We rent out robot-soccer sets to schools and university clubs, and the robots we buy in don't survive a season. I want our own: a small wheeled player for the 75 mm class, steered over a 433 MHz radio link by a computer that watches the pitch from above. Everything except the antenna has to fit a 75 mm cube. It pushes a golf ball (42.7 mm, 46 g), and the rules let us hide at most 12.8 mm of the ball. We'd build about 300 a year.

It should do 1.5 m/s, get there within half a metre with the ball, and run at the speed it's told as the battery drains. Keep it under 500 g. Our clubs already have chargers for a 7.2 V, 450 mAh NiMH pack, 35 x 35 x 16 mm with two leads on one end, so use that. One charge must last a ten-minute match, even with a lot of shoving. A pack change should need one screwdriver and leave the electronics alone. Clubs write their own programs, so they need to be able to swap the program chip. The pitches are boards pushed together, with steps of up to 0.5 mm at the joints. Students will drive these flat out into walls and each other, and drop them 10 cm on to their wheels. They need to keep playing after that.

Aim for about 400 euros to build, bought parts included. The maker is a small precision metal shop, and the circuit boards come in from outside. We can't pay for tooling beyond one small, simple mould, and a single fitter puts the robots together with hand tools, so I don't want anything that needs adjusting by feel.

**Design reasoning**

Half a metre to reach 1.5 m/s means 1.5² / (2 × 0.5) = 2.25 m/s². With robot and ball at about 0.5 kg, that takes 1.1 N at the floor. Speed is easy in a robot this small; room is not. Two motors, a 35 mm square battery, the electronics and two wheels must share 75 mm, and the weight must stay low.

**Two motors in 75 mm**

I choose two wheels on one axle, steered by their difference in speed. A steered axle would need another actuator and more length. The wheels are 42 mm over the tyres, so 1.5 m/s is 682 rpm.

For the motors I take a bought 22 mm coreless type with its encoder built in, 26.6 mm long. Direct drive fails: at the current limit the motor gives 5.5 mNm, and 5.5 / 21 is 0.26 N a wheel, about half of what I need. A planetary head would add length and cost. One open spur stage of 12 to 90 teeth gives 7.5:1. At the wheel that is 5.5 × 7.5 × 0.9 = 37 mNm, or 3.5 N from both tyres. The lasting torque of 5 mNm gives 3.2 N.

The motors can't lie end to end, since 2 × 26.6 = 53.2 mm and the frame is 44 mm inside. So they lie side by side, one ahead of the axle and one behind, facing opposite ways. Module 0.4 would put them 20.4 mm from the axle and into the end walls. Module 0.3 brings that to 15.3 mm. They sit 33 degrees below the axle, 1.7 mm off the floor, which leaves the space above them for the battery.

Twelve teeth would be undercut, so the pinion is shifted by +0.5 and the wheel gear by −0.5, which keeps the centre distance. The teeth push with 5.5 / 1.8 / cos 20° = 3.3 N, so I order the motors with ball bearings, good for 8 N. The pinion is steel and the gear brass, both hobbed.

**One frame, and what hangs on it**

The gear centres depend on the holes for axle and motor staying put. Bolted plates would leave that to the fitter. A casting needs a tool we can't pay for, and a solid block is mostly chips. I saw the frame from 60 × 50 × 3 mm aluminium tube and drill each motor hole and axle hole in the same wall, in one jig. The frame weighs about 48 g; in steel it would be about 139 g and put the robot over 500 g.

Above z = 24 the walls are milled to 2 mm, which leaves a ledge. A milled aluminium deck stands on it, with a 36 mm channel for the battery and two rails that take the board posts. The boards span the 42 mm wheels and can't come much lower, so a battery on top of them would stand at 58.2 + 4.3 + 16 = 78.5 mm, over the cube, and would raise the weight. Here it slides in from the rear between foam cushions, and a laser-cut door closes the bay.

The axle is fixed, and each wheel turns on two flanged 4 × 7 mm bearings. The axle is 5 mm through the walls, but an E-ring groove leaves 4 mm. I estimate 640 N on one tyre from the 10 cm drop, still to be tested. At the groove that gives 640 × 6.65 / 6.28 = 680 MPa. Soft stainless would bend, so the axle is hardened 420, turned and then ground. The wheels are turned aluminium, and their rubber tyres use our one small mould.

**Keeping the weight on two tyres**

Two wheels need something to lean on. A caster would take room and collect dust. I fold a strip of 0.5 mm stainless under each end, with PTFE-faced pads that float 0.5 mm above the floor. The robot rocks about a degree each way, and a pad can meet a step of nearly 1 mm before the tyres lift. Each foot's toe seats under the frame and sets the height, so the fitter adjusts nothing.

Leaning has a price. With the centre of mass about 27 mm up, the slides 30 mm from the axle and rubber friction of 0.8 (my assumptions), the tyres can push with 0.8 × 4.43 / (1 + 0.8 × 27 / 30) = 2.1 N before they slip. That is less than the motors offer, but nearly twice the need.

**Ball and walls**

One folded strip guides the ball and acts as the bumper. It is 73 mm wide and spans the ball's equator, and its wings stand 2.3 mm ahead of the boards. They hide at most 8 mm of the ball.

At full speed the robot carries 0.5 × 0.452 × 1.5² = 0.51 J. Screwed straight to the frame, a guide of 1.5 mm hardened 420 would store only 0.23 J in its wings, and a hard wall would leave it bent. So I glue 1.5 mm sheet rubber to its back, and two shouldered screws, made to order, fix the squeeze at 0.2 mm. Now the strip can also bow over the 40 mm between the screws, and does most of the springing itself.

The strip is 2 mm thick and 15 mm high, and each wing pushes 15.5 mm outside its screw. Soft stainless would yield at about 100 N. Hardened 420, at 1,200 MPa across the screw holes, holds 1,200 × 7.1 / 15.5 = 550 N. The wings have then gone back 550 × 15.5² × (15.5 / 3 + 40 / 2) / (200,000 × 10) = 1.66 mm, and both together store 0.91 J. A square hit at full speed moves them 1.2 mm. Rocking forward brings the upper board 0.5 mm nearer the wall, which leaves 0.6 mm for the rubber. In 1.5 mm sheet the wings would go back 1.9 mm, and the wall would reach the board.

A skew hit is worst at about 33 degrees. With 25 mm as the robot's radius of gyration, one wing must then take 0.5 × 0.452 × (1.5 × cos 33°)² / (1 + (8 / 25)²) = 0.32 J. The strip can store 8,500² × 40 / (6 × 200,000 × 10) = 240 Nmm, or 0.24 J, between the screws and about 0.09 J in the wing. That is only just enough, so the margin has to come from the rubber.

**Electronics, cables and service**

The lower board, 72 × 69 mm, carries the power side: fuse, switch, regulator, motor bridge and radio sockets. The fuse, bridge, chokes and processor aren't in the model yet. The processor board plugs on 11 mm above it and is only 44 mm deep, which leaves the rear free for radio, heat sink and switch. One blanked way in each connector stops it going on wrongly.

Each motor's six-core ribbon runs under the deck, up through a notch, over the side wall and round the board's edge to a keyed plug. The bridge limits each motor to 1 A, which the ribbon can carry. The battery leads rise through a notch that is open to the rear, so they come out with the pack.

Assembly starts with the axle and inner E-rings. The motors go in from below, then come deck, slides, guide and wheels. Posts, power board, motor plugs, radio and processor board follow, and battery and door go in last. A wheel comes off with one E-ring. A motor is worse: its plug won't pass the deck's notch, so the boards and deck must come off as well as the wheel that covers its screws. I accept that to keep the frame closed and stiff.

**Check against the brief**

- 75 mm cube: met, at 73 wide, 74.5 long over the door's screw heads and 70.6 high without the antenna.
- Under 500 g: met, at 452 g.
- Ball hidden by at most 12.8 mm: met, at 8 mm.
- 1.5 m/s, and the speed it's told: to be tested. The encoders close the loop. Top speed takes 3.7 V of back-EMF and 0.6 V in the winding, which leaves 2.9 V of 7.2 V for bridge, choke and wiring. At 1.1 V a cell only 2.3 V is left, and the bridge's drop must be worked out against that.
- Half a metre: to be tested. The 2.1 N of grip gives about 0.3 m.
- Ten minutes: to be tested on worn packs. With both motors at their limit and 0.4 A for the electronics, 0.45 Ah / (2 × 0.83 + 0.4) A is 13 minutes. The bridge then sheds at least 2 × 1.8 V × 0.83 A = 3 W, and its cooling isn't designed yet.
- Steps of 0.5 mm: to be tested. The tyres keep the weight up to nearly 1 mm, less wear, but under braking the front pad is already on the floor and must climb the step on a heel radius of only 1.3 mm, which should grow.
- 10 cm drop: not met yet. The axle's 680 MPa is under the 1,200 of hardened 420, but the notch of its square groove and repeated drops have to be worked out. The outer bearing would take about 440 N, some four times its static rating, so a larger bearing or a softer tyre is needed.
- Full-speed knocks: not met at the rear, and to be tested in front against a hard wall, square and skew. By the sums above the guide springs back from a square hit with 0.91 J of room for 0.51 J, but in a skew one the strip has hardly any margin without the rubber. The rubber's share, the notch at the screw holes and repeated hits are still to be calculated. The wall must not reach the boards, and the robot must play on, posts and connectors included. The rear has no spring, and the door's screw heads meet the wall first. If a robot backs squarely into another's guide, its 50 mm frame passes between the wings and the lower boards meet, with 0.5 × 0.226 × 3² = 1.02 J if both go flat out. The rear needs a sprung bumper wide enough to meet the wings, and the cube has only 0.5 mm left for it.
- Pack change: met, with two screws and one plug.
- Program chip: met; it sits in a socket on top.
- One small mould, and nothing adjusted by feel: met. Only the tyre is moulded; drilled holes set the gears, the toes set the pads, and the guide screws' shoulders set the squeeze of its rubber.
- 7.2 V pack and 433 MHz link: met, with the given pack and a bought radio module.
- 400 euros: not costed. Stock tube, one gear stage and folded sheet serve it, but the two coreless motors with encoders may take much of the sum, so their price must be checked first.
- A season's play, and 300 a year with one fitter: not shown. Wear and the hours per robot need estimating.

design.py (build123d, millimetres) builds the pieces and their assembly, and ends with product, the parts list, where each made piece names the folder of its shop programs. Its other words: bodies: what moves as one, the first standing still; joins: how the copies of a body hold; joints: a tree, each at 0 in the pose drawn; holds_by: the pair that keeps a setting, or hand, or load; loose: taken away before the rest moves; stops: copies that meet at the end of a range; couples: gears, screws, belts and cables; rolls: how it runs on the floor; cables: drawn only; order: each copy with the way it comes from, and how far; show: about six seconds of the product at work; along: threaded on before the wire is fixed; beside: lies by the product; yearly: how many are made in a year; spec: the ratings, loads, sizes and flows of such a product; turn: leaves its place by turning; drives: what moves each axis. Part 1 of 2:

FILE: design.py
"""Two-wheeled MiroSot soccer robot. The axle lies along x, the ball guide faces -y, and the left wheel is at +x."""

from math import acos, atan, cos, degrees, pi, radians, sin, sqrt, tan

from build123d import *


# Frame: one length of 60 x 50 x 3 tube
FRAME_W, FRAME_L, FRAME_T, FRAME_R = 50, 60, 3, 2
FRAME_Z0, FRAME_Z1 = 1.7, 41
WINDOW_W, WINDOW_Z0, WINDOW_Z1, WINDOW_R = 32, 11, 31, 2.5
REBATE, REBATE_R = 1, 2.6  # the upper part is milled out, which leaves a ledge for the deck
DECK_SCREW_Y, DECK_SCREW_Z = 25.5, 30
SIDE_X, END_Y = FRAME_W / 2, FRAME_L / 2
INNER_X, INNER_Y = SIDE_X - FRAME_T, END_Y - FRAME_T
REBATE_X, REBATE_Y = INNER_X + REBATE, INNER_Y + REBATE

# Screws: ISO 7045 heads (diameter, height), ISO 10642 M2 head, clearance holes
PAN_HEADS = {2: (4, 1.6), 3: (5.6, 2.4)}
SUNK_HEAD_D = 4.5
CLEAR_M2, CLEAR_M3 = 2.2, 3.4

# Ball guide. It rests on sheet rubber, so that it can bow between its two shouldered screws, which fix the squeeze.
GUIDE_W, GUIDE_Z0, GUIDE_Z1, GUIDE_T = 73, 13, 28, 2
GUIDE_REACH, GUIDE_BEND_R, GUIDE_TIP_R = 10, 2.5, 1.5
GUIDE_SCREW_X, GUIDE_SCREW_Z = 20, 20.5
BUFFER_W, BUFFER_T, BUFFER_SQUEEZE = 46, 1.5, 0.2
GUIDE_Y = END_Y + BUFFER_T - BUFFER_SQUEEZE  # the guide's back
COLLAR_D, COLLAR_HOLE, COLLAR_HEAD, COLLAR_THREAD = 4, 4.4, (7, 2.2), 5  # the screws' shoulder, its hole, their head and thread
COLLAR_L = GUIDE_Y + GUIDE_T - END_Y

# Slides. Both heels float, so that the robot rocks on its tyres and they keep its weight over a seam of 0.5, or when worn.
# Each foot rises to its toe, which rides up a seam and, seated under the side walls, fixes the float.
SLIDE_W, SLIDE_TOP, SLIDE_T, SLIDE_BEND_R = 49, 10, 0.5, 0.5
SLIDE_FOOT, SLIDE_RAKE = 5.6, 5
SLIDE_SCREW_X, SLIDE_SCREW_Z = 10, 6.5
PAD_W, PAD_T, PAD_TOP, PAD_X, PAD_TOP_R = 11, 0.3, 9.5, 18.6, 5
PAD_FOOT, PAD_FLOAT = 5.5, 0.5
SLIDE_Z0 = PAD_FLOAT + PAD_T

# Wheel and tyre
TYRE_D, TYRE_W, TYRE_EDGE_R = 42, 7, 0.5
WHEEL_D, WHEEL_FACE_X = 39, 35.3
DISH_D, DISH_DEPTH, RECESS_D, RECESS_DEPTH = 17, 0.6, 9.5, 1.3  # the E-ring slides on across the dish
HUB_X, SHOULDER_D, SPIGOT_D, SPIGOT_PLAY = 26.6, 24, 12, 0.02
LEAD_IN = 0.3
AXLE_Z = TYRE_D / 2

# Gear stage, 12 : 90
MODULE, PRESSURE_ANGLE, SHIFT = 0.3, 20, 0.5
PINION_BACKLASH, GEAR_BACKLASH = 0.01, 0.05
PINION_TEETH, GEAR_TEETH = 12, 90
GEAR_X, GEAR_W = 25.8, 2
GEAR_SCREW_R, GEAR_SCREWS, GEAR_SCREW_L, GEAR_TAP_DEPTH, GEAR_DRILL_DEPTH = 9.3, 3, 5, 4, 5.5
PINION_X, PINION_W, PINION_PLAY = 24.9, 2.9, 0.03  # the pinion is bonded on the flatted shaft
CENTRES = MODULE * (PINION_TEETH + GEAR_TEETH) / 2
RATIO = GEAR_TEETH / PINION_TEETH

# Axle: 5 through the walls, where it bends most, and 4 in the MF74ZZ flanged bearings
AXLE_D, JOURNAL_D, AXLE_L, AXLE_HOLE = 5, 4, 73, 5.02
BEARING_D, BEARING_W, FLANGE_D, FLANGE_T = 7, 2.5, 8.2, 0.6
BEARING_BORE = 6.99  # N7, a light press; the flanges, the axle's shoulder, a shim and an E-ring hold the bearings along the axle
RING_D, SHIELD_D, SHIM_D, SHIM_T = 4.8, 6.2, 5, 0.2
INNER_CLIP, OUTER_CLIP = (4, 9, 0.7), (3.2, 7, 0.6)  # DIN 6799 E-rings: groove, outside diameter, thickness
CLIP_PLAY, WALL_PLAY, CLIP_LAND = 0.05, 0.2, 1.2  # in the groove, for the tube's width, and from groove to shoulder
INNER_CLIP_X = SIDE_X + WALL_PLAY
JOURNAL_X = INNER_CLIP_X + INNER_CLIP[2] + CLIP_LAND
SEAT_X = WHEEL_FACE_X - RECESS_DEPTH
OUTER_CLIP_X = SEAT_X + FLANGE_T + SHIM_T
GROOVES = [(x, clip[0], clip[2] + CLIP_PLAY) for x, clip in ((INNER_CLIP_X - CLIP_PLAY, INNER_CLIP), (OUTER_CLIP_X, OUTER_CLIP))]  # x, diameter, width

# Motor 2224 with its IE2-512 encoder: pilot 7, M2 on a 12 circle, shaft 2
MOTOR_D, MOTOR_L, ENCODER_D, ENCODER_L = 22, 24.2, 15, 2.4
PILOT_D, PILOT_L, MOTOR_SCREW_R, MOTOR_TAP_DEPTH = 7, 1, 6, 3.7
SHAFT_D, SHAFT_L, SHAFT_FLAT, ENCODER_FLAT = 2, 5.8, 0.8, 6  # the shaft is ordered short and flatted
MOTOR_DIP = 33  # the motors lie this many degrees below the axle
MOTOR_Y, MOTOR_Z = CENTRES * cos(radians(MOTOR_DIP)), AXLE_Z - CENTRES * sin(radians(MOTOR_DIP))

# What a drive gives: the motor's constant (N m/A), lasting torque (N m) and idle current (A), the mean current that
# the bridge's 1 A limit lets through motor and choke (A), the gears' efficiency, and the robot's top speed (mm/s)
TORQUE_CONSTANT, LASTING_TORQUE, IDLE_AMPS, LIMIT_AMPS, EFFICIENCY, TOP_SPEED = 0.00692, 0.005, 0.03, 0.83, 0.9, 1500

# Deck, board posts, and the battery, which slides in from the rear behind a door
DECK_Z, DECK_T, DECK_H, DECK_PLAY = 24, 1.2, 10, 0.05
DECK_NOTCH_X, DECK_NOTCH_W, DECK_NOTCH_R = 15, 10, 3  # the ribbons come up here
BATTERY_W, BATTERY_H, BATTERY_R, BATTERY_PLAY = 35, 16, 1.5, 0.5
CUSHION_W, CUSHION_L, CUSHION_T, CUSHION_R, CUSHION_LIFT = 34, 12.8, 10, 1, 0.3  # each is squeezed by 1.3
DOOR_W, DOOR_Z0, DOOR_T, DOOR_R = 48, 16.5, 0.8, 2
POST_X, POST_Y, POST_L, POST_AF, POST_STUD, POST_TAP = 20, 23, 10, 3.5, 3, 5
STUD_TAP_DEPTH, STUD_DRILL_DEPTH = 3.8, 5
DECK_TOP, RAIL_TOP = DECK_Z + DECK_T, DECK_Z + DECK_H
DECK_X, DECK_Y = REBATE_X - DECK_PLAY, REBATE_Y - DECK_PLAY
BAY_X, BATTERY_Y = BATTERY_W / 2 + BATTERY_PLAY, (END_Y - REBATE_Y) / 2
POSTS = [(i * POST_X, j * POST_Y) for j in (-1, 1) for i in (1, -1)]

# The bay's roof: two insulators under the power board, thicker than its solder tails are long, even untrimmed
ROOF_W, ROOF_L, ROOF_T, ROOF_R, ROOF_GAP = 26, 21, 2, 2, 8  # the gap takes the tails of the rear stack socket

# Boards
BOARD_W, BOARD_T, BOARD_FRONT, POWER_REAR, CPU_REAR = 72, 1.6, -39, 30, 5
PITCH, PIN, PIN_HOLE, LEAD_D, LEAD_HOLE, TAIL = 2.54, 0.64, 1, 0.5, 0.8, 2.6
GRIP = 0.02  # how far the springs of a socket are spread
CONTACT = PIN - GRIP
SOCKET_H, HEADER_H, MATING_L, HEADER_TAIL = 8.5, 2.5, 6, 3.2
STACK_WAYS, STACK_AT = 16, [(-4.5, -34.7), (0.5, 1.3)]
STACK_KEY = 27  # this way is blanked and its pin left out, so that the processor board goes on one way only
RIBBON_NOTCH_W, RIBBON_NOTCH_DEPTH, NOTCH_R = 9, 3, 0.8
LEAD_NOTCH_X, LEAD_NOTCH_W, LEAD_NOTCH_DEPTH = -11, 4.4, 2
POWER_Z = RAIL_TOP + POST_L
POWER_TOP = POWER_Z + BOARD_T
CPU_Z = POWER_TOP + SOCKET_H + HEADER_H
CPU_TOP = CPU_Z + BOARD_T

# SHROUD_X is the inboard row of tails, which has contact 1; the box begins SHROUD_START beyond it.
PLUG_W, PLUG_H, PLUG_L, PLUG_KEY_W, PLUG_KEY_H, PLUG_CAP, PLUG_PLAY = 12.2, 6.1, 10.5, 2.4, 0.8, 2, 0.15
SHROUD_X, SHROUD_Y = 19, 15
SHROUD_START, SHROUD_L, SHROUD_W, SHROUD_H, SHROUD_DEPTH, KEYWAY_W = 4.38, 8.9, 15.28, 8.9, 6.5, 4.1
SHROUD_FLOOR = SHROUD_START + SHROUD_L - SHROUD_DEPTH
RIBBON_D, RIBBON_PITCH, RIBBON_Z, RIBBON_RISE_X, RIBBON_BEND_R = 0.9, PITCH / 2, 42, 20.4, 3.5
RIBBON_X = SHROUD_X + SHROUD_FLOOR + PLUG_L - PLUG_CAP

# Battery plug, Molex KK 254: it stands free at the board's rear corner, and is pinched by its ends
INLET_AT, INLET_BASE, INLET_WALL_T, INLET_WALL_H, INLET_PIN_TOP, INLET_HOLE = (-32, 27.1), (2 * PITCH, 5.8, 3.3), 0.9, 11.7, 10.8, 1.2
INLET_PLUG, INLET_RIB = (5.6, 4.8, 12.7), 0.8
WIRE_D, WIRE_BEND_R = 1.2, 3.8

SINK_AT, SINK_W, SINK_H, SINK_WEB, SINK_FIN_T, SINK_FINS, SINK_LIP = (-27, 16.4), 15, 25, 1.7, 1.2, 7.7, 2.3
SINK_SCREW_Z = 20
SINK_BOSS, SINK_PIN_X, SINK_PIN_D, SINK_PIN_HOLE = 5, -6, 1, 1.2
SINK_FIN_STEP = (SINK_W - SINK_FIN_T) / 3
TAB_W, TAB_T, TAB_ABOVE, TAB_HOLE, CASE_T, CASE_H, CASE_BELOW, LEG_X = 10, 1.3, 2.8, 3.6, 4.5, 9, 12.7, 2.7

# Main switch
SWITCH_AT, SWITCH_SIZE, SWITCH_CAP_T = (31, 25.8), (8.1, 5.1, 8.4), 0.4
BUSH_D, BUSH_H, LEVER_BALL_D, LEVER_D, LEVER_L, LEVER_THROW = 3.6, 3.4, 2.2, 1.3, 8.4, 14
LEVER_Z = SWITCH_SIZE[2] + 1.6

# Radio (BiM: two rows of nine pins, 30.48 apart) and its helical antenna
RADIO_AT, RADIO_W, RADIO_L, RADIO_BASE_H, RADIO_BOARD_T = (0, 17.2), 33, 23, 4, 1
RADIO_WAYS, RADIO_ROWS = 9, 12 * PITCH
CAN_D, CAN_RIM_D, CAN_H, CAN_AT = 8.3, 9.3, 3.4, [(-1.5, -2.5), (9.5, -2.5)]
ANTENNA_STEM, ANTENNA_KNEE_R = 3.8, 0.8
ANTENNA_AT = ((PIN + LEAD_D - RADIO_ROWS) / 2, 3 * PITCH)  # on the radio, against its pin 2
COIL_R, COIL_PITCH, COIL_TURNS = 1.7, 1.1, 17
RADIO_Z = POWER_TOP + SOCKET_H

# Larger parts of the boards: (diameter, height, lead pitch, lead diameter) for the round ones
BLUE_CAP, BLUE_CAP_AT = (6.3, 9, 2.5, 0.5), [(30.5, -34.5), (-29, -35)]
BLACK_CAP, BLACK_CAP_AT = (8, 9.3, 3.5, 0.6), (20.9, -34)
CRYSTAL, CRYSTAL_AT = (3, 7.5, 1.9, 0.3), (-6.4, -29.5)
FLASH_AT, FLASH_SOCKET, FLASH_CHIP = (-18.5, -16.5), (20.3, 17.8, 4.3), (14.9, 12.4, 3.3)

# Golf ball, at its regulation size
BALL_D, BALL_AT, DIMPLES, DIMPLE_R, DIMPLE_DEPTH = 42.7, (4, -80), 252, 5, 0.33

BASE = (Align.CENTER, Align.CENTER, Align.MIN)
HANG = (Align.CENTER, Align.CENTER, Align.MAX)


def grid(nx, ny, dx=PITCH, dy=PITCH, at=(0, 0)):
    return [(at[0] + (i - (nx - 1) / 2) * dx, at[1] + (j - (ny - 1) / 2) * dy) for i in range(nx) for j in range(ny)]


def folded(corners, thickness, inside_r, plane=Plane.XY):
    """Section of a folded strip. The corners follow its outer face, with the metal on their left."""
    with BuildSketch() as section:
        with BuildLine():
            FilletPolyline(*corners, radius=inside_r + thickness)
            offset(amount=thickness, side=Side.LEFT)
        make_face()
    return plane * section.sketch


def tip_diameter(teeth, shift):
    return MODULE * (teeth + 2 + 2 * shift)


def toothed(teeth, shift, backlash):
    """Outline of an involute spur gear, with a tooth on +x."""
    alpha, pitch_r, tip_r = radians(PRESSURE_ANGLE), MODULE * teeth / 2, tip_diameter(teeth, shift) / 2
    base_r, root_r = pitch_r * cos(alpha), tip_r - 2.25 * MODULE
    thick = MODULE * (pi / 2 + 2 * shift * tan(alpha)) - backlash

    def flank(r, side, k=0):
        roll = acos(min(base_r / r, 1))
        angle = 2 * pi * k / teeth + side * (thick / (2 * pitch_r) + tan(alpha) - alpha - tan(roll) + roll)
        return (r * cos(angle), r * sin(angle))

    low_r = max(base_r, root_r)
    radii = [low_r + (tip_r - low_r) * (i / 4) ** 1.5 for i in range(5)]
    with BuildLine() as tooth:
        for side in (-1, 1):
            Spline(*[flank(r, side) for r in radii])
            if root_r < low_r:
                Line(flank(root_r, side), flank(low_r, side))
        RadiusArc(flank(tip_r, -1), flank(tip_r, 1), -tip_r)
        RadiusArc(flank(root_r, 1), flank(root_r, -1, 1), -root_r)
    return Face(Wire([Rot(0, 0, 360 * k / teeth) * edge for k in range(teeth) for edge in tooth.edges()]))


def flatted(play=0):
    """Section of the motor shaft's end, with its flat toward +x."""
    with BuildSketch() as section:
        Circle((SHAFT_D + play) / 2)
        split(bisect_by=Plane.YZ.offset(SHAFT_FLAT + play / 2), keep=Keep.BOTTOM)
    return section.sketch


def motor_screws():
    """(y, z) of the two screws of the left motor, square to the line of centres and so clear of the gear."""
    dy, dz = MOTOR_SCREW_R * sin(radians(MOTOR_DIP)), MOTOR_SCREW_R * cos(radians(MOTOR_DIP))
    return [(-MOTOR_Y - k * dy, MOTOR_Z + k * dz) for k in (1, -1)]


# ---------------------------------------------------------------- made pieces


def front_window():
    with BuildSketch() as window:
        with Locations((0, (WINDOW_Z0 + WINDOW_Z1) / 2)):
            RectangleRounded(WINDOW_W, WINDOW_Z1 - WINDOW_Z0, WINDOW_R)
    return window.sketch


def rebate(play=0):
    """Section of the frame's upper part, inside."""
    with BuildSketch() as section:
        RectangleRounded(2 * (REBATE_X - play), 2 * (REBATE_Y - play), REBATE_R - play)
    return section.sketch


def end_screws():
    """(x, z) in an end wall: two for the guide or the door, then two for the slide."""
    return [*grid(2, 1, 2 * GUIDE_SCREW_X, at=(0, GUIDE_SCREW_Z)), *grid(2, 1, 2 * SLIDE_SCREW_X, at=(0, SLIDE_SCREW_Z))]


def deck_screws():
    """(y, z) in a side wall."""
    return grid(2, 1, 2 * DECK_SCREW_Y, at=(0, DECK_SCREW_Z))


def make_frame():
    with BuildPart() as frame:
        with BuildSketch(Plane.XY.offset(FRAME_Z0)):
            RectangleRounded(FRAME_W, FRAME_L, FRAME_R)
            Rectangle(2 * INNER_X, 2 * INNER_Y, mode=Mode.SUBTRACT)
        extrude(amount=FRAME_Z1 - FRAME_Z0)
        extrude(Plane.XY.offset(DECK_Z) * rebate(), amount=FRAME_Z1, mode=Mode.SUBTRACT)
        chamfer([*frame.faces().sort_by(Axis.Z)[-1].inner_wires()[0].edges(), *frame.faces().sort_by(Axis.Z)[0].outer_wire().edges()], LEAD_IN)
        # The window in front, and behind the battery's mouth, whose sill is level with the deck
        extrude(Plane.XZ.offset(END_Y) * front_window(), amount=-FRAME_T, mode=Mode.SUBTRACT)
        with Locations((0, END_Y, DECK_TOP)):
            Box(2 * BAY_X, 2 * FRAME_T, FRAME_Z1, align=BASE, mode=Mode.SUBTRACT)
        # Each end wall has four M3 threads; each side wall takes the axle, one motor and the deck
        for turn in (0, 180):
            with BuildSketch(Plane.XZ.rotated((0, 0, turn)).offset(END_Y)):
                with Locations(*end_screws()):
                    Circle(3 / 2)
            with BuildSketch(Plane.YZ.rotated((0, 0, turn)).offset(SIDE_X)):
                with Locations((0, AXLE_Z)):
                    Circle(AXLE_HOLE / 2)
                with Locations((-MOTOR_Y, MOTOR_Z)):
                    Circle(PILOT_D / 2)
                with Locations(*motor_screws(), *deck_screws()):
                    Circle(CLEAR_M2 / 2)
            extrude(amount=-FRAME_T, mode=Mode.SUBTRACT)
    return frame.part


def deck_outline():
    with BuildSketch() as outline:
        add(rebate(DECK_PLAY))
        with Locations(*[(k * SIDE_X, k * SHROUD_Y) for k in (1, -1)]):
            RectangleRounded(2 * (SIDE_X - DECK_NOTCH_X), DECK_NOTCH_W, DECK_NOTCH_R, mode=Mode.SUBTRACT)
    return outline.sketch


def make_deck():
    """Stands on the frame's ledge. Its two rails guide the battery, and take the side screws and the board posts."""
    with BuildPart() as deck:
        extrude(deck_outline(), amount=DECK_H)
        chamfer(deck.faces().sort_by(Axis.Z)[0].edges(), LEAD_IN)
        with Locations((0, 0, DECK_T)):
            Box(2 * BAY_X, FRAME_L, DECK_H, align=BASE, mode=Mode.SUBTRACT)
        chamfer(deck.edges().filter_by(Axis.X).filter_by(lambda e: e.length > BAY_X and e.center().Z > DECK_T - LEAD_IN), LEAD_IN)
        with Locations(*[(x, y, DECK_H) for x, y in POSTS]):
            Cylinder(2 / 2, STUD_TAP_DEPTH, align=HANG, mode=Mode.SUBTRACT)
            Cylinder(1.6 / 2, STUD_DRILL_DEPTH, align=HANG, mode=Mode.SUBTRACT)
        with Locations(*[Location((0, y, z - DECK_Z), (0, 90, 0)) for y, z in deck_screws()]):
            Cylinder(2 / 2, FRAME_W, mode=Mode.SUBTRACT)
    return deck.part


def make_battery_door():
    """Origin: the middle between its screws; y points up in the robot."""
    with BuildPart() as door:
        with BuildSketch():
            with Locations((0, DOOR_Z0 - GUIDE_SCREW_Z)):
                RectangleRounded(DOOR_W, FRAME_Z1 - DOOR_Z0, DOOR_R, align=(Align.CENTER, Align.MIN))
            with Locations(*grid(2, 1, 2 * GUIDE_SCREW_X)):
                Circle(CLEAR_M3 / 2, mode=Mode.SUBTRACT)
        extrude(amount=DOOR_T)
    return door.part


def make_ball_guide():
    """Origin: the middle of its back, at its lower edge."""
    x, height = GUIDE_W / 2, GUIDE_Z1 - GUIDE_Z0
    with BuildPart() as guide:
        extrude(folded([(x, -GUIDE_REACH), (x, 0), (-x, 0), (-x, -GUIDE_REACH)], GUIDE_T, GUIDE_BEND_R), amount=height, dir=(0, 0, 1))
        fillet(guide.edges().filter_by(Axis.X).group_by(Axis.Y)[0], GUIDE_TIP_R)
        with BuildSketch(Plane.XZ):
            with Locations(*grid(2, 1, 2 * GUIDE_SCREW_X, at=(0, GUIDE_SCREW_Z - GUIDE_Z0))):
                Circle(COLLAR_HOLE / 2)
        extrude(amount=GUIDE_T, mode=Mode.SUBTRACT)
    return guide.part


def make_guide_buffer():
    """Sheet rubber, glued to the guide's back. Origin: the guide's."""
    with BuildPart() as sheet:
        with BuildSketch(Plane.XZ):
            Rectangle(BUFFER_W, GUIDE_Z1 - GUIDE_Z0, align=(Align.CENTER, Align.MIN))
            with Locations(*grid(2, 1, 2 * GUIDE_SCREW_X, at=(0, GUIDE_SCREW_Z - GUIDE_Z0))):
                Circle(COLLAR_HOLE / 2, mode=Mode.SUBTRACT)
        extrude(amount=-BUFFER_T)
    return sheet.part


def runner(top, foot, outside=0):
    """Corners of the slide's outer face, or of a face that far outside it. Origin: in that face, level with the heel's underside."""
    radius = SLIDE_BEND_R + SLIDE_T
    low = radius - (radius + outside) * tan(radians(45 + SLIDE_RAKE / 2))
    return [(-outside, top - SLIDE_Z0), (-outside, low), (foot, low + (foot + outside) * tan(radians(SLIDE_RAKE)))]


def make_slide():
    """Origin: the middle of its heel."""
    with BuildPart() as slide:
        extrude(folded(runner(SLIDE_TOP, SLIDE_FOOT), SLIDE_T, SLIDE_BEND_R, Plane.YZ), amount=SLIDE_W / 2, both=True)
        fillet(slide.edges().filter_by(Axis.Y).group_by(Axis.Z)[-1], 2 * SLIDE_T)
        with BuildSketch(Plane.XZ):
            with Locations(*grid(2, 1, 2 * SLIDE_SCREW_X, at=(0, SLIDE_SCREW_Z - SLIDE_Z0))):
                Circle(CLEAR_M3 / 2)
        extrude(amount=-SLIDE_T, mode=Mode.SUBTRACT)
    return slide.part


def make_glide_pad():
    """Self-adhesive PTFE tape, wrapped round the slide's heel. Origin: the heel."""
    with BuildPart() as pad:
        extrude(folded(runner(PAD_TOP, PAD_FOOT, PAD_T), PAD_T, SLIDE_BEND_R + SLIDE_T, Plane.YZ), amount=PAD_W / 2, both=True)
        fillet(pad.edges().filter_by(Axis.Y).group_by(Axis.Z)[-1], PAD_TOP_R)
    return pad.part


def wheel_profile():
    """(radius, z) of the wheel's outside, from the hub face at z = 0 to the outer face."""
    seat, back, face = GEAR_X + GEAR_W - HUB_X, WHEEL_FACE_X - TYRE_W - HUB_X, WHEEL_FACE_X - HUB_X
    spigot, rim = (SPIGOT_D - SPIGOT_PLAY) / 2, WHEEL_D / 2
    return [(spigot - LEAD_IN, 0), (spigot, LEAD_IN), (spigot, seat), (SHOULDER_D / 2, seat), (SHOULDER_D / 2, back),
            (rim - LEAD_IN, back), (rim, back + LEAD_IN), (rim, face - LEAD_IN), (rim - LEAD_IN, face)]


def wheel_hollow():
    """(radius, z) from the outer face down to the bearing bore."""
    face, floor, bore = WHEEL_FACE_X - HUB_X, SEAT_X - HUB_X, BEARING_BORE / 2
    return [(DISH_D / 2 + DISH_DEPTH, face), (DISH_D / 2, face - DISH_DEPTH), (RECESS_D / 2, face - DISH_DEPTH), (RECESS_D / 2, floor),
            (bore + LEAD_IN, floor), (bore, floor - LEAD_IN)]


def hub_hollow():
    """(radius, z) from the hub face down to the bearing bore."""
    floor, bore = JOURNAL_X + FLANGE_T - HUB_X, BEARING_BORE / 2
    return [(RECESS_D / 2, 0), (RECESS_D / 2, floor), (bore + LEAD_IN, floor), (bore, floor + LEAD_IN)]


def gear_screws():
    return [(GEAR_SCREW_R * cos(2 * pi * k / GEAR_SCREWS), GEAR_SCREW_R * sin(2 * pi * k / GEAR_SCREWS)) for k in range(GEAR_SCREWS)]


def make_wheel():
    seat = GEAR_X + GEAR_W - HUB_X
    with BuildPart() as wheel:
        with BuildSketch(Plane.XZ):
            Polygon(*wheel_profile(), *wheel_hollow(), *reversed(hub_hollow()), align=None)
        revolve(axis=Axis.Z)
        with Locations(*[(x, y, seat) for x, y in gear_screws()]):
            Cylinder(2 / 2, GEAR_TAP_DEPTH, align=BASE, mode=Mode.SUBTRACT)
            Cylinder(1.6 / 2, GEAR_DRILL_DEPTH, align=BASE, mode=Mode.SUBTRACT)
    return wheel.part


def make_tyre():
    with BuildPart() as tyre:
        with BuildSketch():
            Circle(TYRE_D / 2)
            Circle(WHEEL_D / 2, mode=Mode.SUBTRACT)
        extrude(amount=TYRE_W)
        fillet(tyre.edges().filter_by(GeomType.CIRCLE).group_by(SortBy.RADIUS)[-1], TYRE_EDGE_R)
    return tyre.part


def make_wheel_gear():
    with BuildPart() as gear:
        extrude(toothed(GEAR_TEETH, -SHIFT, GEAR_BACKLASH), amount=GEAR_W, dir=(0, 0, 1))
        Cylinder(SPIGOT_D / 2, GEAR_W, align=BASE, mode=Mode.SUBTRACT)
        chamfer(gear.edges().filter_by(GeomType.CIRCLE).filter_by(lambda e: e.radius == SPIGOT_D / 2).sort_by(Axis.Z)[-1], LEAD_IN)
        with Locations(*[Location((x, y, 0), (180, 0, 0)) for x, y in gear_screws()]):
            CounterSinkHole(CLEAR_M2 / 2, SUNK_HEAD_D / 2, counter_sink_angle=90)
    return gear.part


def make_pinion():
    with BuildPart() as pinion:
        extrude(toothed(PINION_TEETH, SHIFT, PINION_BACKLASH), amount=PINION_W, dir=(0, 0, 1))
        extrude(flatted(PINION_PLAY), amount=PINION_W, mode=Mode.SUBTRACT)
        Cone(SHAFT_D / 2 + LEAD_IN, SHAFT_FLAT, SHAFT_D / 2 + LEAD_IN - SHAFT_FLAT, align=BASE, mode=Mode.SUBTRACT)
    return pinion.part


def make_axle():
    with BuildPart() as axle:
        Cylinder(JOURNAL_D / 2, AXLE_L)
        chamfer(axle.edges().filter_by(GeomType.CIRCLE), LEAD_IN)
        Cylinder(AXLE_D / 2, 2 * JOURNAL_X)
        chamfer(axle.edges().filter_by(GeomType.CIRCLE).group_by(SortBy.RADIUS)[-1], LEAD_IN / 2)
        with BuildSketch(Plane.XZ):
            for x, d, wide in GROOVES:
                with Locations(*grid(1, 2, dy=2 * x + wide, at=(AXLE_D / 2, 0))):
                    Rectangle(AXLE_D - d, wide)
        revolve(axis=Axis.Z, mode=Mode.SUBTRACT)
    return axle.part


def make_cushion():
    with BuildPart() as cushion:
        with BuildSketch():
            RectangleRounded(CUSHION_W, CUSHION_L, CUSHION_R)
        extrude(amount=CUSHION_T)
    return cushion.part


def make_insulator():
    with BuildPart() as roof:
        with BuildSketch():
            RectangleRounded(ROOF_W, ROOF_L, ROOF_R)
        extrude(amount=ROOF_T)
    return roof.part


def coil_slope():
    return degrees(atan(COIL_PITCH / (2 * pi * COIL_R)))


def make_antenna():
    """Origin: the foot of its stem. The stem turns toward +x, into a right-handed coil."""
    knee = ANTENNA_STEM - ANTENNA_KNEE_R
    with BuildLine(Plane.XZ) as stem:
        Line((0, 0), (0, knee))
        JernArc((0, knee), (0, 1), ANTENNA_KNEE_R, coil_slope() - 90)
    start = stem.vertices().sort_by(Axis.X)[-1]
    turns = [Pos(start.X, COIL_R, start.Z + k * COIL_PITCH) * Rot(0, 0, -90) * Helix(COIL_PITCH, COIL_PITCH, COIL_R) for k in range(COIL_TURNS)]
    with BuildPart() as antenna:
        with BuildSketch():
            Circle(LEAD_D / 2)
        sweep(path=Wire([*stem.edges(), *[turn.edge() for turn in turns]]))
    return antenna.part


def stack_pins():
    return [p for at in STACK_AT for p in grid(STACK_WAYS, 2, at=at)]


def keyed_ways():
    """The ways of a stack connector that have a contact; the odd ones lie toward the rear."""
    ways = sorted(grid(STACK_WAYS, 2), key=lambda way: (way[0], -way[1]))
    return [way for n, way in enumerate(ways, 1) if n != STACK_KEY]


def shroud_at(k):
    """The middle of a motor header's tails, on the left (k = 1) or the right (-1)."""
    return (k * (SHROUD_X + PITCH / 2), k * SHROUD_Y)


def sink_pins(at=(0, 0)):
    return grid(1, 2, dy=SINK_FIN_STEP, at=(at[0] + SINK_PIN_X, at[1]))


def power_notches():
    """(x, y, size in x, size in y) of the notches for the two ribbons and the battery leads."""
    ribbons = [(k * BOARD_W / 2, k * SHROUD_Y, 2 * RIBBON_NOTCH_DEPTH, RIBBON_NOTCH_W) for k in (1, -1)]
    return [*ribbons, (LEAD_NOTCH_X, POWER_REAR, LEAD_NOTCH_W, 2 * LEAD_NOTCH_DEPTH)]


def make_power_board():
    pins = [*stack_pins(), *grid(2, RADIO_WAYS, RADIO_ROWS, at=RADIO_AT), *grid(3, 1, at=SWITCH_AT),
            *grid(1, 3, at=(SINK_AT[0] + LEG_X, SINK_AT[1])), *[p for k in (1, -1) for p in grid(2, 3, at=shroud_at(k))]]
    leads = [*grid(2, 1, BLACK_CAP[2], at=BLACK_CAP_AT), *[p for at in BLUE_CAP_AT for p in grid(2, 1, BLUE_CAP[2], at=at)]]
    with BuildPart() as board:
        with BuildSketch():
            with Locations((0, BOARD_FRONT)):
                Rectangle(BOARD_W, POWER_REAR - BOARD_FRONT, align=(Align.CENTER, Align.MIN))
            for x, y, wide, long in power_notches():
                with Locations((x, y)):
                    RectangleRounded(wide, long, NOTCH_R, mode=Mode.SUBTRACT)
            for places, d in ((POSTS, CLEAR_M2), (pins, PIN_HOLE), (leads, LEAD_HOLE), (sink_pins(SINK_AT), SINK_PIN_HOLE),
                              (grid(2, 1, at=INLET_AT), INLET_HOLE)):
                with Locations(*places):
                    Circle(d / 2, mode=Mode.SUBTRACT)
        extrude(amount=BOARD_T)
    return board.part


def make_processor_board():
    with BuildPart() as board:
        with BuildSketch():
            with Locations((0, BOARD_FRONT)):
                Rectangle(BOARD_W, CPU_REAR - BOARD_FRONT, align=(Align.CENTER, Align.MIN))
            for places, d in ((stack_pins(), PIN_HOLE), (grid(2, 1, CRYSTAL[2], at=CRYSTAL_AT), CRYSTAL[3] + 0.2)):
                with Locations(*places):
                    Circle(d / 2, mode=Mode.SUBTRACT)
        extrude(amount=BOARD_T)
    return board.part


# ---------------------------------------------------------------- bought pieces


def make_pan_screw(d, length):
    head_d, head_h = PAN_HEADS[d]
    with BuildPart() as screw:
        Cylinder(head_d / 2, head_h, align=BASE)
        fillet(screw.edges().sort_by(Axis.Z)[-1], 0.6 * head_h)
        Cylinder(d / 2, length, align=HANG)
        chamfer(screw.edges().sort_by(Axis.Z)[0], 0.12 * d)
        with BuildSketch(Plane.XY.offset(head_h)):
            Rectangle(d, d / 4)
            Rectangle(d / 4, d)
        extrude(amount=-0.6 * head_h, mode=Mode.SUBTRACT)
    return screw.part


def make_guide_screw():
    """Its shoulder seats on the frame. Origin: under the head."""
    head_d, head_h = COLLAR_HEAD
    with BuildPart() as screw:
        Cylinder(head_d / 2, head_h, align=BASE)
        chamfer(screw.edges().sort_by(Axis.Z)[-1], LEAD_IN)
        Cylinder(COLLAR_D / 2, COLLAR_L, align=HANG)
        Cylinder(3 / 2, COLLAR_L + COLLAR_THREAD, align=HANG)
        chamfer(screw.edges().sort_by(Axis.Z)[0], LEAD_IN)
        with BuildSketch(Plane.XY.offset(head_h)):
            Rectangle(3, 3 / 4)
            Rectangle(3 / 4, 3)
        extrude(amount=-0.6 * head_h, mode=Mode.SUBTRACT)
    return screw.part


def make_sunk_screw():
    with BuildPart() as screw:
        Cone(2 / 2, SUNK_HEAD_D / 2, (SUNK_HEAD_D - 2) / 2, align=HANG)
        Cylinder(2 / 2, GEAR_SCREW_L, align=HANG)
        with BuildSketch():
            RegularPolygon(1.3 / 2, 6, major_radius=False)
        extrude(amount=-0.9, mode=Mode.SUBTRACT)
    return screw.part


def make_post():
    with BuildPart() as post:
        with BuildSketch():
            RegularPolygon(POST_AF / 2, 6, major_radius=False, rotation=30)
        extrude(amount=POST_L)
        Cylinder(2 / 2, POST_STUD, align=HANG)
        with Locations((0, 0, POST_L)):
            Hole(2 / 2, POST_TAP)
    return post.part


def make_ring(outside, bore, width):
    with BuildPart() as ring:
        Cylinder(outside / 2, width, align=BASE)
        Hole(bore / 2)
    return ring.part


def make_outer_ring():
    """With its flange, from z = 0, and its two shields."""
    with BuildPart() as ring:
        Cylinder(BEARING_D / 2, BEARING_W, align=BASE)
        Cylinder(FLANGE_D / 2, FLANGE_T, align=BASE)
        Hole(RING_D / 2 + 0.03)
        with Locations((0, 0, 0), (0, 0, BEARING_W)):
            Cylinder(SHIELD_D / 2, 2 * SHIM_T, mode=Mode.SUBTRACT)
    return ring.part


def make_e_ring(groove, outside, thickness):
    """Open toward +x."""
    mouth, jaw = 0.84 * groove, 0.44 * groove
    with BuildPart() as clip:
        with BuildSketch():
            Circle(outside / 2)
            Circle(groove / 2, mode=Mode.SUBTRACT)
            Polygon((0, -mouth / 2), (jaw, -mouth / 2), (outside / 2, -0.8 * mouth), (outside / 2, 0.8 * mouth), (jaw, mouth / 2), (0, mouth / 2),
                    align=None, mode=Mode.SUBTRACT)
            with PolarLocations(groove / 2, 2, 115, 260):
                Circle(groove / 4, mode=Mode.SUBTRACT)
        extrude(amount=thickness)
    return clip.part


def motor_taps():
    return [(MOTOR_SCREW_R * cos(radians(a)), MOTOR_SCREW_R * sin(radians(a))) for a in range(30, 390, 60)]


def make_motor_case():
    """Front face at z = 0, shaft toward +z."""
    with BuildPart() as case:
        Cylinder(MOTOR_D / 2, MOTOR_L, align=HANG)
        chamfer(case.edges().filter_by(GeomType.CIRCLE), LEAD_IN)
        Cylinder(PILOT_D / 2 - 0.01, PILOT_L, align=BASE)
        with Locations((0, 0, PILOT_L)):
            Hole(SHAFT_D / 2 + 0.03, MOTOR_L)
        with Locations(*motor_taps()):
            Cylinder(2 / 2, MOTOR_TAP_DEPTH, align=HANG, mode=Mode.SUBTRACT)
    return case.part


def make_motor_rotor():
    """The shaft, with its flat toward +x; the winding is left out"""
    with BuildPart() as rotor:
        with Locations((0, 0, SHAFT_L)):
            Cylinder(SHAFT_D / 2, SHAFT_L + MOTOR_L - PILOT_L - 0.05, align=HANG)
        chamfer(rotor.edges().sort_by(Axis.Z)[-1], 0.15)
        with Locations((SHAFT_FLAT, 0, SHAFT_L)):
            Box(SHAFT_D, SHAFT_D, PINION_W, align=(Align.MIN, Align.CENTER, Align.MAX), mode=Mode.SUBTRACT)
    return rotor.part


def make_encoder():
    """The ribbon leaves the flat, toward +y."""
    with BuildPart() as cap:
        Cylinder(ENCODER_D / 2, ENCODER_L, align=HANG)
        split(bisect_by=Plane.XZ.offset(-ENCODER_FLAT))
    return cap.part


def make_battery():
    with BuildPart() as pack:
        Box(BATTERY_W, BATTERY_W, BATTERY_H, align=BASE)
        fillet(pack.edges().filter_by(Axis.Y), BATTERY_R)
    return pack.part


def make_socket_strip(nx, ny, ways):
    with BuildPart() as strip:
        Box(nx * PITCH, ny * PITCH, SOCKET_H, align=BASE)
        with Locations(*grid(nx, ny)):
            Box(PIN, PIN, TAIL, align=HANG)
        with Locations(*[(x, y, SOCKET_H) for x, y in ways]):
            Box(CONTACT, CONTACT, MATING_L + 0.5, align=HANG, mode=Mode.SUBTRACT)
    return strip.part


def make_header_body():
    """Hangs under z = 0; it is waisted between each pair of pins."""
    with BuildPart() as body:
        with BuildSketch():
            Rectangle(STACK_WAYS * PITCH, 2 * PITCH)
            with Locations(*grid(STACK_WAYS - 1, 2, dy=2 * PITCH)):
                Rectangle(PIN, PIN, rotation=45, mode=Mode.SUBTRACT)
            with Locations(*grid(STACK_WAYS, 2)):
                Rectangle(PIN, PIN, mode=Mode.SUBTRACT)
        extrude(amount=-HEADER_H)
    return body.part


def make_pins(places, z0, z1):
    with BuildPart() as pins:
        with Locations(*[(x, y, z0) for x, y in places]):
            Box(PIN, PIN, z1 - z0, align=BASE)
    return pins.part


def plug_contacts():
    return [(y, SHROUD_H / 2 + z) for y, z in grid(3, 2)]


def make_motor_header():
    """Its inboard tails at x = 0, its mouth toward +x, its keyway on top. The inboard tails rise to the upper contacts."""
    with BuildPart() as header:
        with Locations((SHROUD_START, 0, 0)):
            Box(SHROUD_L, SHROUD_W, SHROUD_H, align=(Align.MIN, Align.CENTER, Align.MIN))
        with BuildSketch(Plane.YZ.offset(SHROUD_FLOOR)):
            with Locations((0, SHROUD_H / 2)):
                Rectangle(PLUG_W + 2 * PLUG_PLAY, PLUG_H + 2 * PLUG_PLAY)
            with Locations((0, SHROUD_H)):
                Rectangle(KEYWAY_W, SHROUD_H)
        extrude(amount=SHROUD_DEPTH, mode=Mode.SUBTRACT)
        for y, z in plug_contacts():
            x = 0 if z > SHROUD_H / 2 else PITCH
            with Locations((x, y, z + PIN / 2)):
                Box(PIN, PIN, z + PIN / 2 + TAIL, align=HANG)
                Box(SHROUD_FLOOR + MATING_L - x, PIN, PIN, align=(Align.MIN, Align.CENTER, Align.MAX))
    return header.part


def make_motor_plug():
    """Placed like its header. The ribbon lies in the slot under its cap, and leaves on the side away from the key."""
    with BuildPart() as plug:
        with Locations((SHROUD_FLOOR, 0, SHROUD_H / 2)):
            Box(PLUG_L, PLUG_W, PLUG_H, align=(Align.MIN, Align.CENTER, Align.CENTER))
            Box(PLUG_L / 3, PLUG_KEY_W, PLUG_H / 2 + PLUG_KEY_H, align=(Align.MIN, Align.CENTER, Align.MIN))
        with Locations((RIBBON_X - SHROUD_X, 0, 0)):
            Box(RIBBON_D, 6 * RIBBON_PITCH, SHROUD_H, align=BASE, mode=Mode.SUBTRACT)
        with BuildSketch(Plane.YZ.offset(SHROUD_FLOOR)):
            with Locations(*plug_contacts()):
                Rectangle(CONTACT, CONTACT)
        extrude(amount=SHROUD_DEPTH, mode=Mode.SUBTRACT)
    return plug.part


def make_battery_header():
    """Its locking wall stands toward -y."""
    with BuildPart() as header:
        Box(*INLET_BASE, align=BASE)
        with Locations((0, -INLET_BASE[1] / 2, 0)):
            Box(PITCH, INLET_WALL_T, INLET_WALL_H, align=(Align.CENTER, Align.MIN, Align.MIN))
        add(make_pins(grid(2, 1), -TAIL, INLET_PIN_TOP))
    return header.part


def make_battery_plug():
    """Placed like its header. Two ribs straddle the header's wall, and key it."""
    with BuildPart() as plug:
        with BuildSketch(Plane.XY.offset(INLET_BASE[2])):
            with Locations((0, INLET_BASE[1] / 2)):
                Rectangle(*INLET_PLUG[:2], align=(Align.CENTER, Align.MAX))
            with Locations(*grid(2, 1, INLET_PLUG[0] - INLET_RIB, at=(0, INLET_BASE[1] / 2 - INLET_PLUG[1]))):
                Rectangle(INLET_RIB, INLET_RIB, align=(Align.CENTER, Align.MAX))
        extrude(amount=INLET_PLUG[2])
        with Locations(*grid(2, 1)):
            Box(CONTACT, CONTACT, INLET_PIN_TOP + 0.5, align=BASE, mode=Mode.SUBTRACT)
    return plug.part


def make_heat_sink():
    """The regulator's seat is at x = 0, between two lips; four fins point to -x."""
    with BuildPart() as sink:
        with BuildSketch():
            Rectangle(SINK_WEB, SINK_W, align=(Align.MAX, Align.CENTER))
            Rectangle(SINK_BOSS, SINK_FIN_STEP, align=(Align.MAX, Align.CENTER))
            with Locations(*grid(1, 4, dy=SINK_FIN_STEP)):
                Rectangle(SINK_FINS, SINK_FIN_T, align=(Align.MAX, Align.CENTER))
            with Locations(*grid(1, 2, dy=SINK_W - SINK_FIN_T)):
                Rectangle(SINK_LIP, SINK_FIN_T, align=(Align.MIN, Align.CENTER))
        extrude(amount=SINK_H)
        with Locations(Location((0, 0, SINK_SCREW_Z), (0, 90, 0))):
            Hole(3 / 2)
    return sink.part


def make_sink_pins():
    with BuildPart() as pins:
        with Locations(*sink_pins()):
            Cylinder(SINK_PIN_D / 2, TAIL, align=HANG)
    return pins.part


def make_regulator_tab():
    with BuildPart() as tab:
        with BuildSketch(Plane.YZ):
            with Locations((0, SINK_SCREW_Z + TAB_ABOVE)):
                Rectangle(TAB_W, TAB_ABOVE + CASE_BELOW, align=(Align.CENTER, Align.MAX))
            with Locations((0, SINK_SCREW_Z)):
                Circle(TAB_HOLE / 2, mode=Mode.SUBTRACT)
        extrude(amount=TAB_T)
    return tab.part


def make_regulator_case():
    low = SINK_SCREW_Z - CASE_BELOW
    with BuildPart() as case:
        with Locations((TAB_T, 0, low)):
            Box(CASE_T - TAB_T, TAB_W, CASE_H, align=(Align.MIN, Align.CENTER, Align.MIN))
        with Locations(*[(x, y, low) for x, y in grid(1, 3, at=(LEG_X, 0))]):
            Box(LEAD_D, PIN, low + TAIL, align=HANG)
    return case.part


def make_switch_case():
    with BuildPart() as case:
        Box(*SWITCH_SIZE, align=BASE)
        with Locations(*grid(3, 1)):
            Box(PIN, PIN, TAIL, align=HANG)
    return case.part


def make_switch_bush():
    """The steel cap that clasps the ends of the case, with the lever's seat."""
    long, wide, high = SWITCH_SIZE
    rim = LEVER_D / 2 / cos(radians(LEVER_THROW)) + 0.01
    with BuildPart() as bush:
        with Locations((0, 0, high + SWITCH_CAP_T)):
            Box(long + 2 * SWITCH_CAP_T, wide, high / 2, align=HANG)
            Cylinder(BUSH_D / 2, BUSH_H, align=BASE)
        Box(*SWITCH_SIZE, align=BASE, mode=Mode.SUBTRACT)
        with Locations((0, 0, LEVER_Z)):
            Sphere(LEVER_BALL_D / 2 + 0.03, mode=Mode.SUBTRACT)
            Cone(rim, rim + BUSH_H * tan(radians(LEVER_THROW)), BUSH_H, align=BASE, mode=Mode.SUBTRACT)
    return bush.part


def make_switch_lever():
    with BuildPart() as lever:
        Cylinder(LEVER_D / 2, LEVER_L, align=BASE)
        fillet(lever.edges().sort_by(Axis.Z)[-1], 0.4 * LEVER_D)
        Sphere(LEVER_BALL_D / 2)
    return lever.part


def make_radio_layer(z0, height):
    with BuildPart() as layer:
        with BuildSketch(Plane.XY.offset(z0)):
            Rectangle(RADIO_W, RADIO_L)
            with Locations(*grid(2, RADIO_WAYS, RADIO_ROWS)):
                Rectangle(PIN, PIN, mode=Mode.SUBTRACT)
        extrude(amount=height)
    return layer.part


def make_radio_pins():
    """Pin 2 stands higher for the solder lug that takes the antenna"""
    top = RADIO_BASE_H + RADIO_BOARD_T
    with BuildPart() as pins:
        add(make_pins(grid(2, RADIO_WAYS, RADIO_ROWS), -MATING_L, top + 1))
        with Locations((-RADIO_ROWS / 2, ANTENNA_AT[1], top)):
            Box(PIN, PIN, TAIL, align=BASE)
    return pins.part


def make_radio_can():
    with BuildPart() as can:
        Cylinder(CAN_D / 2, CAN_H, align=BASE)
        fillet(can.edges().sort_by(Axis.Z)[-1], 0.5)
        Cylinder(CAN_RIM_D / 2, 0.6, align=BASE)
    return can.part


def make_leaded_can(d, height, pitch, lead_d, bead=False):
    """An upright capacitor or crystal on two leads."""
    with BuildPart() as can:
        Cylinder(d / 2, height, align=BASE)
        fillet(can.edges().filter_by(GeomType.CIRCLE), d / 16)
        if bead:
            with Locations((0, 0, d / 4)):
                Torus(d / 2 + 0.2, 0.5, mode=Mode.SUBTRACT)
        with Locations(*grid(2, 1, pitch)):
            Cylinder(lead_d / 2, TAIL, align=HANG)
    return can.part


def make_flash_socket():
    """PLCC-32, surface mounted, with two slots for the puller."""
    with BuildPart() as socket:
        Box(*FLASH_SOCKET, align=BASE)
        chamfer(socket.edges().filter_by(Axis.Z).group_by(Axis.X)[0].sort_by(Axis.Y)[-1], 1.5)
        with BuildSketch(Plane.XY.offset(FLASH_SOCKET[2])):
            Rectangle(FLASH_CHIP[0] - GRIP, FLASH_CHIP[1] - GRIP)
            for k in (1, -1):
                with Locations((k * FLASH_CHIP[0] / 2, k * FLASH_CHIP[1] / 2)):
                    Rectangle(3.6, 1.6, rotation=45)
        extrude(amount=-FLASH_CHIP[2], mode=Mode.SUBTRACT)
    return socket.part


def make_flash_chip():
    with BuildPart() as chip:
        Box(*FLASH_CHIP, align=BASE)
        chamfer(chip.edges().group_by(Axis.Z)[-1], 0.6)
    return chip.part


def make_ball():
    golden, reach = pi * (3 - sqrt(5)), BALL_D / 2 + DIMPLE_R - DIMPLE_DEPTH
    heights = [1 - (2 * k + 1) / DIMPLES for k in range(DIMPLES)]
    centres = [Vector(sqrt(1 - h * h) * cos(k * golden), sqrt(1 - h * h) * sin(k * golden), h) for k, h in enumerate(heights)]
    with BuildPart() as ball:
        Sphere(BALL_D / 2)
        with Locations(*[Plane(c * reach, z_dir=c).location for c in centres]):
            Sphere(DIMPLE_R, arc_size2=-65, align=None, mode=Mode.SUBTRACT)
    return ball.part


# ---------------------------------------------------------------- assembly

SIDES = [Rot(0, 0, 0), Rot(0, 0, 180)]  # left, right
TO_MOTOR = (0, -MOTOR_Y, MOTOR_Z - AXLE_Z)


def across(x, y=0, z=AXLE_Z, way=1, x_dir=TO_MOTOR):
    """A place on the left side whose z points outward (way 1) or inward (-1)."""
    return Plane((x, y, z), x_dir=x_dir, z_dir=(way, 0, 0)).location


def ahead(x, y, z):
    return Plane((x, y, z), x_dir=(1, 0, 1), z_dir=(0, -1, 0)).location


def both(*places):
    return [side * place for side in SIDES for place in places]

if __name__ == "__main__":
    slide, glide_pad, cushion, insulator = make_slide(), make_glide_pad(), make_cushion(), make_insulator()
    wheel, tyre, wheel_gear, pinion = make_wheel(), make_tyre(), make_wheel_gear(), make_pinion()
    motor_case, motor_rotor, encoder = make_motor_case(), make_motor_rotor(), make_encoder()
    inner_ring, outer_ring, shim = make_ring(RING_D, JOURNAL_D, BEARING_W), make_outer_ring(), make_ring(SHIM_D, JOURNAL_D + 0.05, SHIM_T)
    inner_clip, outer_clip, post, sunk_screw = make_e_ring(*INNER_CLIP), make_e_ring(*OUTER_CLIP), make_post(), make_sunk_screw()
    screw_m2x5, screw_m2x6, screw_m3x4, screw_m3x6 = (make_pan_screw(*size) for size in ((2, 5), (2, 6), (3, 4), (3, 6)))
    guide_screw = make_guide_screw()
    stack_socket, radio_socket = make_socket_strip(STACK_WAYS, 2, keyed_ways()), make_socket_strip(1, RADIO_WAYS, grid(1, RADIO_WAYS))
    header_body, header_pins = make_header_body(), make_pins(keyed_ways(), -HEADER_H - MATING_L, HEADER_TAIL)
    motor_header, motor_plug, radio_can, blue_cap = make_motor_header(), make_motor_plug(), make_radio_can(), make_leaded_can(*BLUE_CAP, True)

    heel = Pos(0, -END_Y - SLIDE_T, SLIDE_Z0)
    motor, in_mesh = across(INNER_X, -MOTOR_Y, MOTOR_Z), Rot(0, 0, 180 / PINION_TEETH)
    bearings = both(across(JOURNAL_X), across(SEAT_X + FLANGE_T, way=-1))
    sink, switch, radio = Pos(*SINK_AT, POWER_TOP), Pos(*SWITCH_AT, POWER_TOP), Pos(*RADIO_AT, RADIO_Z)
    radio_top = RADIO_BASE_H + RADIO_BOARD_T

    assembly = Compound(children=[
        Pos(0, 0, 0) * make_frame(),  # Frame-1
        Pos(0, 0, DECK_Z) * make_deck(),  # Deck-1
        Pos(0, END_Y, GUIDE_SCREW_Z) * Rot(90, 0, 0) * Rot(0, 180, 0) * make_battery_door(),  # Battery door-1
        *[SIDES[1] * ahead(k * GUIDE_SCREW_X, -END_Y - DOOR_T, GUIDE_SCREW_Z) * screw_m3x4 for k in (1, -1)],  # Door screw
        Pos(0, -GUIDE_Y, GUIDE_Z0) * make_ball_guide(),  # Ball guide-1
        Pos(0, -GUIDE_Y, GUIDE_Z0) * make_guide_buffer(),  # Guide buffer-1
        *[place * slide for place in both(heel)],  # Slide
        *[place * glide_pad for place in both(Pos(PAD_X, 0, 0) * heel, Pos(-PAD_X, 0, 0) * heel)],  # Glide pad
        *[place * screw_m2x6 for place in both(*[across(SIDE_X, y, z) for y, z in deck_screws()])],  # Deck screw
        *[ahead(k * GUIDE_SCREW_X, -GUIDE_Y - GUIDE_T, GUIDE_SCREW_Z) * guide_screw for k in (1, -1)],  # Guide screw
        *[place * screw_m3x4 for place in both(*[ahead(k * SLIDE_SCREW_X, -END_Y - SLIDE_T, SLIDE_SCREW_Z) for k in (1, -1)])],  # Slide screw
        *[place * motor_case for place in both(motor)],  # Motor case
        *[place * motor_rotor for place in both(motor * in_mesh)],  # Motor rotor
        *[place * encoder for place in both(across(INNER_X - MOTOR_L, -MOTOR_Y, MOTOR_Z, x_dir=(0, 1, 0)))],  # Encoder
        *[place * screw_m2x6 for place in both(*[across(SIDE_X, y, z) for y, z in motor_screws()])],  # Motor screw
        *[place * pinion for place in both(across(PINION_X, -MOTOR_Y, MOTOR_Z) * in_mesh)],  # Pinion
        across(0) * make_axle(),  # Axle-1
        *[place * inner_clip for place in both(across(INNER_CLIP_X, x_dir=(0, 0, -1)))],  # Inner E-ring
        *[place * outer_clip for place in both(across(OUTER_CLIP_X, x_dir=(0, 0, -1)))],  # E-ring
        *[place * shim for place in both(across(OUTER_CLIP_X - SHIM_T))],  # Shim
        *[place * inner_ring for place in bearings],  # Bearing inner ring
        *[place * outer_ring for place in bearings],  # Bearing outer ring
        *[place * wheel for place in both(across(HUB_X))],  # Wheel
        *[place * tyre for place in both(across(WHEEL_FACE_X - TYRE_W))],  # Tyre
        *[place * wheel_gear for place in both(across(GEAR_X))],  # Wheel gear
        *[place * sunk_screw for place in both(*[across(GEAR_X) * Location((x, y, 0), (180, 0, 0)) for x, y in gear_screws()])],  # Gear screw
        *[place * cushion for place in [Pos(0, y, DECK_TOP + CUSHION_LIFT) for y in (CUSHION_L / 2 - REBATE_Y, END_Y - CUSHION_L / 2)]],  # Battery cushion
        Pos(0, BATTERY_Y, DECK_TOP) * make_battery(),  # Battery-1
        *[Pos(x, y, POWER_Z - ROOF_T) * insulator for x, y in grid(1, 2, dy=ROOF_L + ROOF_GAP, at=(0, STACK_AT[1][1]))],  # Insulator
        *[Pos(x, y, POWER_Z - POST_L) * post for x, y in POSTS],  # Board post
        Pos(0, 0, POWER_Z) * make_power_board(),  # Power board-1
        *[Pos(x, y, POWER_TOP) * screw_m2x5 for x, y in POSTS],  # Board screw
        *[Pos(*at, POWER_TOP) * stack_socket for at in STACK_AT],  # Stack socket
        *[Pos(*at, POWER_TOP) * radio_socket for at in grid(2, 1, RADIO_ROWS, at=RADIO_AT)],  # Radio socket
        *[place * motor_header for place in both(Pos(SHROUD_X, SHROUD_Y, POWER_TOP))],  # Motor header
        *[place * motor_plug for place in both(Pos(SHROUD_X, SHROUD_Y, POWER_TOP))],  # Motor plug
        Pos(*INLET_AT, POWER_TOP) * make_battery_header(),  # Battery header-1
        Pos(*INLET_AT, POWER_TOP) * make_battery_plug(),  # Battery plug-1
        *[Pos(*at, POWER_TOP) * blue_cap for at in BLUE_CAP_AT],  # Small capacitor
        Pos(*BLACK_CAP_AT, POWER_TOP) * make_leaded_can(*BLACK_CAP, True),  # Large capacitor-1
        sink * make_heat_sink(),  # Heat sink-1
        sink * make_sink_pins(),  # Heat sink pins-1
        sink * make_regulator_tab(),  # Regulator tab-1
        sink * make_regulator_case(),  # Regulator-1
        sink * across(TAB_T, 0, SINK_SCREW_Z) * screw_m3x6,  # Regulator screw-1
        switch * make_switch_case(),  # Main switch-1
        switch * make_switch_bush(),  # Switch bush-1
        switch * Pos(0, 0, LEVER_Z) * Rot(0, LEVER_THROW, 0) * make_switch_lever(),  # Switch lever-1
        radio * make_radio_layer(0, RADIO_BASE_H),  # Radio base-1
        radio * make_radio_layer(RADIO_BASE_H, RADIO_BOARD_T),  # Radio board-1
        radio * make_radio_pins(),  # Radio pins-1
        *[radio * Pos(*at, radio_top) * radio_can for at in CAN_AT],  # Radio can
        radio * Pos(*ANTENNA_AT, radio_top) * make_antenna(),  # Antenna-1
        Pos(0, 0, CPU_Z) * make_processor_board(),  # Processor board-1
        *[Pos(*at, CPU_Z) * header_body for at in STACK_AT],  # Stack header
        *[Pos(*at, CPU_Z) * header_pins for at in STACK_AT],  # Stack pins
        Pos(*CRYSTAL_AT, CPU_TOP) * make_leaded_can(*CRYSTAL),  # Crystal-1
        Pos(*FLASH_AT, CPU_TOP) * make_flash_socket(),  # Flash socket-1
        Pos(*FLASH_AT, CPU_TOP + FLASH_SOCKET[2] - FLASH_CHIP[2]) * make_flash_chip(),  # Flash chip-1
        Pos(*BALL_AT, BALL_D / 2) * make_ball(),  # Ball-1
    ])


def copies(name, *numbers):
    return [f"{name}-{n}" for n in numbers]


def bought(name, finish, material, grams, **more):
    return {"bought": name, "finish": finish, "material": material, "grams": grams, **more}


def thread(male, d, start, end):
    return {"male": male, "d": d, "pitch": {2: 0.4, 3: 0.5}[d], "from": list(start), "to": list(end)}


def put(names, way=None, travel=30):
    return {"put": names, "from": list(way), "travel": travel} if way else {"put": names}


def ribbon(k):
    """Six cores from the encoder of the motor on side k to the plug on the far side: under the deck, up beside the battery, out over the side wall."""
    x0, low, r = INNER_X - MOTOR_L - ENCODER_L / 2, MOTOR_Z + ENCODER_FLAT + RIBBON_BEND_R, RIBBON_BEND_R
    up, out = (0, 0, 1), (-1, 0, 0)
    way = [(x0, MOTOR_Z + ENCODER_FLAT, up), (x0 - r, low, out), (r - RIBBON_RISE_X, low, out), (-RIBBON_RISE_X, low + r, up), (-RIBBON_RISE_X, RIBBON_Z - r, up),
           (-RIBBON_RISE_X - r, RIBBON_Z, out), (r - RIBBON_X, RIBBON_Z, out), (-RIBBON_X, RIBBON_Z + r, up), (-RIBBON_X, POWER_TOP + (SHROUD_H + PLUG_H - RIBBON_D) / 2, up)]
    middles = [MOTOR_Y] * 2 + [(MOTOR_Y + SHROUD_Y) / 2] * 2 + [SHROUD_Y] * 5
    return [{"d": RIBBON_D, "finish": "dark grey plastic",
             "through": [["chassis", [k * x, k * (core - y), z], [k * d[0], 0, d[2]]] for (x, z, d), y in zip(way, middles)]}
            for _, core in grid(1, 6, dy=RIBBON_PITCH)]


def battery_lead(k, colour):
    """From the pack's rear, over the cushion, up through the board's open notch, behind the radio, and over into the plug.

    Nothing lies behind the leads, so they come out with the pack.
    """
    r, x, y, z = WIRE_BEND_R, LEAD_NOTCH_X + k * WIRE_D * 0.7, POWER_REAR - WIRE_D / 2, DECK_TOP + BATTERY_H - 3
    plug = (INLET_AT[0] + k * PITCH / 2, INLET_AT[1], POWER_TOP + INLET_BASE[2] + INLET_PLUG[2])
    top = (plug[0] + r, plug[1] + (k < 0) * 1.6 * WIRE_D, plug[2] + r - k * WIRE_D / 3)
    way = [((x, BATTERY_Y + BATTERY_W / 2, z), REAR), ((x, y - r, z), REAR), ((x, y, z + r), UP), ((x, y, POWER_TOP), UP),
           ((x - 2 * r, y, RADIO_Z + r + k * WIRE_D), (-1, 0, 1)), (top, RIGHT), (plug, DOWN)]
    return {"d": WIRE_D, "finish": colour, "through": [["chassis", list(p), list(d)] for p, d in way]}


MOTOR = "DC motor 2224 U 006 SR, 6 V 4.2 W, 8200 rpm, ball bearings, flatted shaft, with encoder IE2-512"
BEARING = "flanged ball bearing MF74ZZ 4x7x2.5"
SWITCH = "subminiature toggle switch SPDT 28 V 3 A"
RADIO = "radio transceiver module BiM-433, 5 V 20 mA"
REGULATOR = "low-dropout voltage regulator LF50CV, 5 V 0.5 A, TO-220"
SINK = "heat sink for TO-220, 15x10x25, black anodised, with two solder pins"
HEADER = f"pin header 2x16, 2.54 pitch, without pin {STACK_KEY}"
UP, DOWN, FRONT, REAR, LEFT, RIGHT = (0, 0, 1), (0, 0, -1), (0, -1, 0), (0, 1, 0), (1, 0, 0), (-1, 0, 0)
DRIVES = [(1, "left", LEFT, RIGHT), (2, "right", RIGHT, LEFT)]
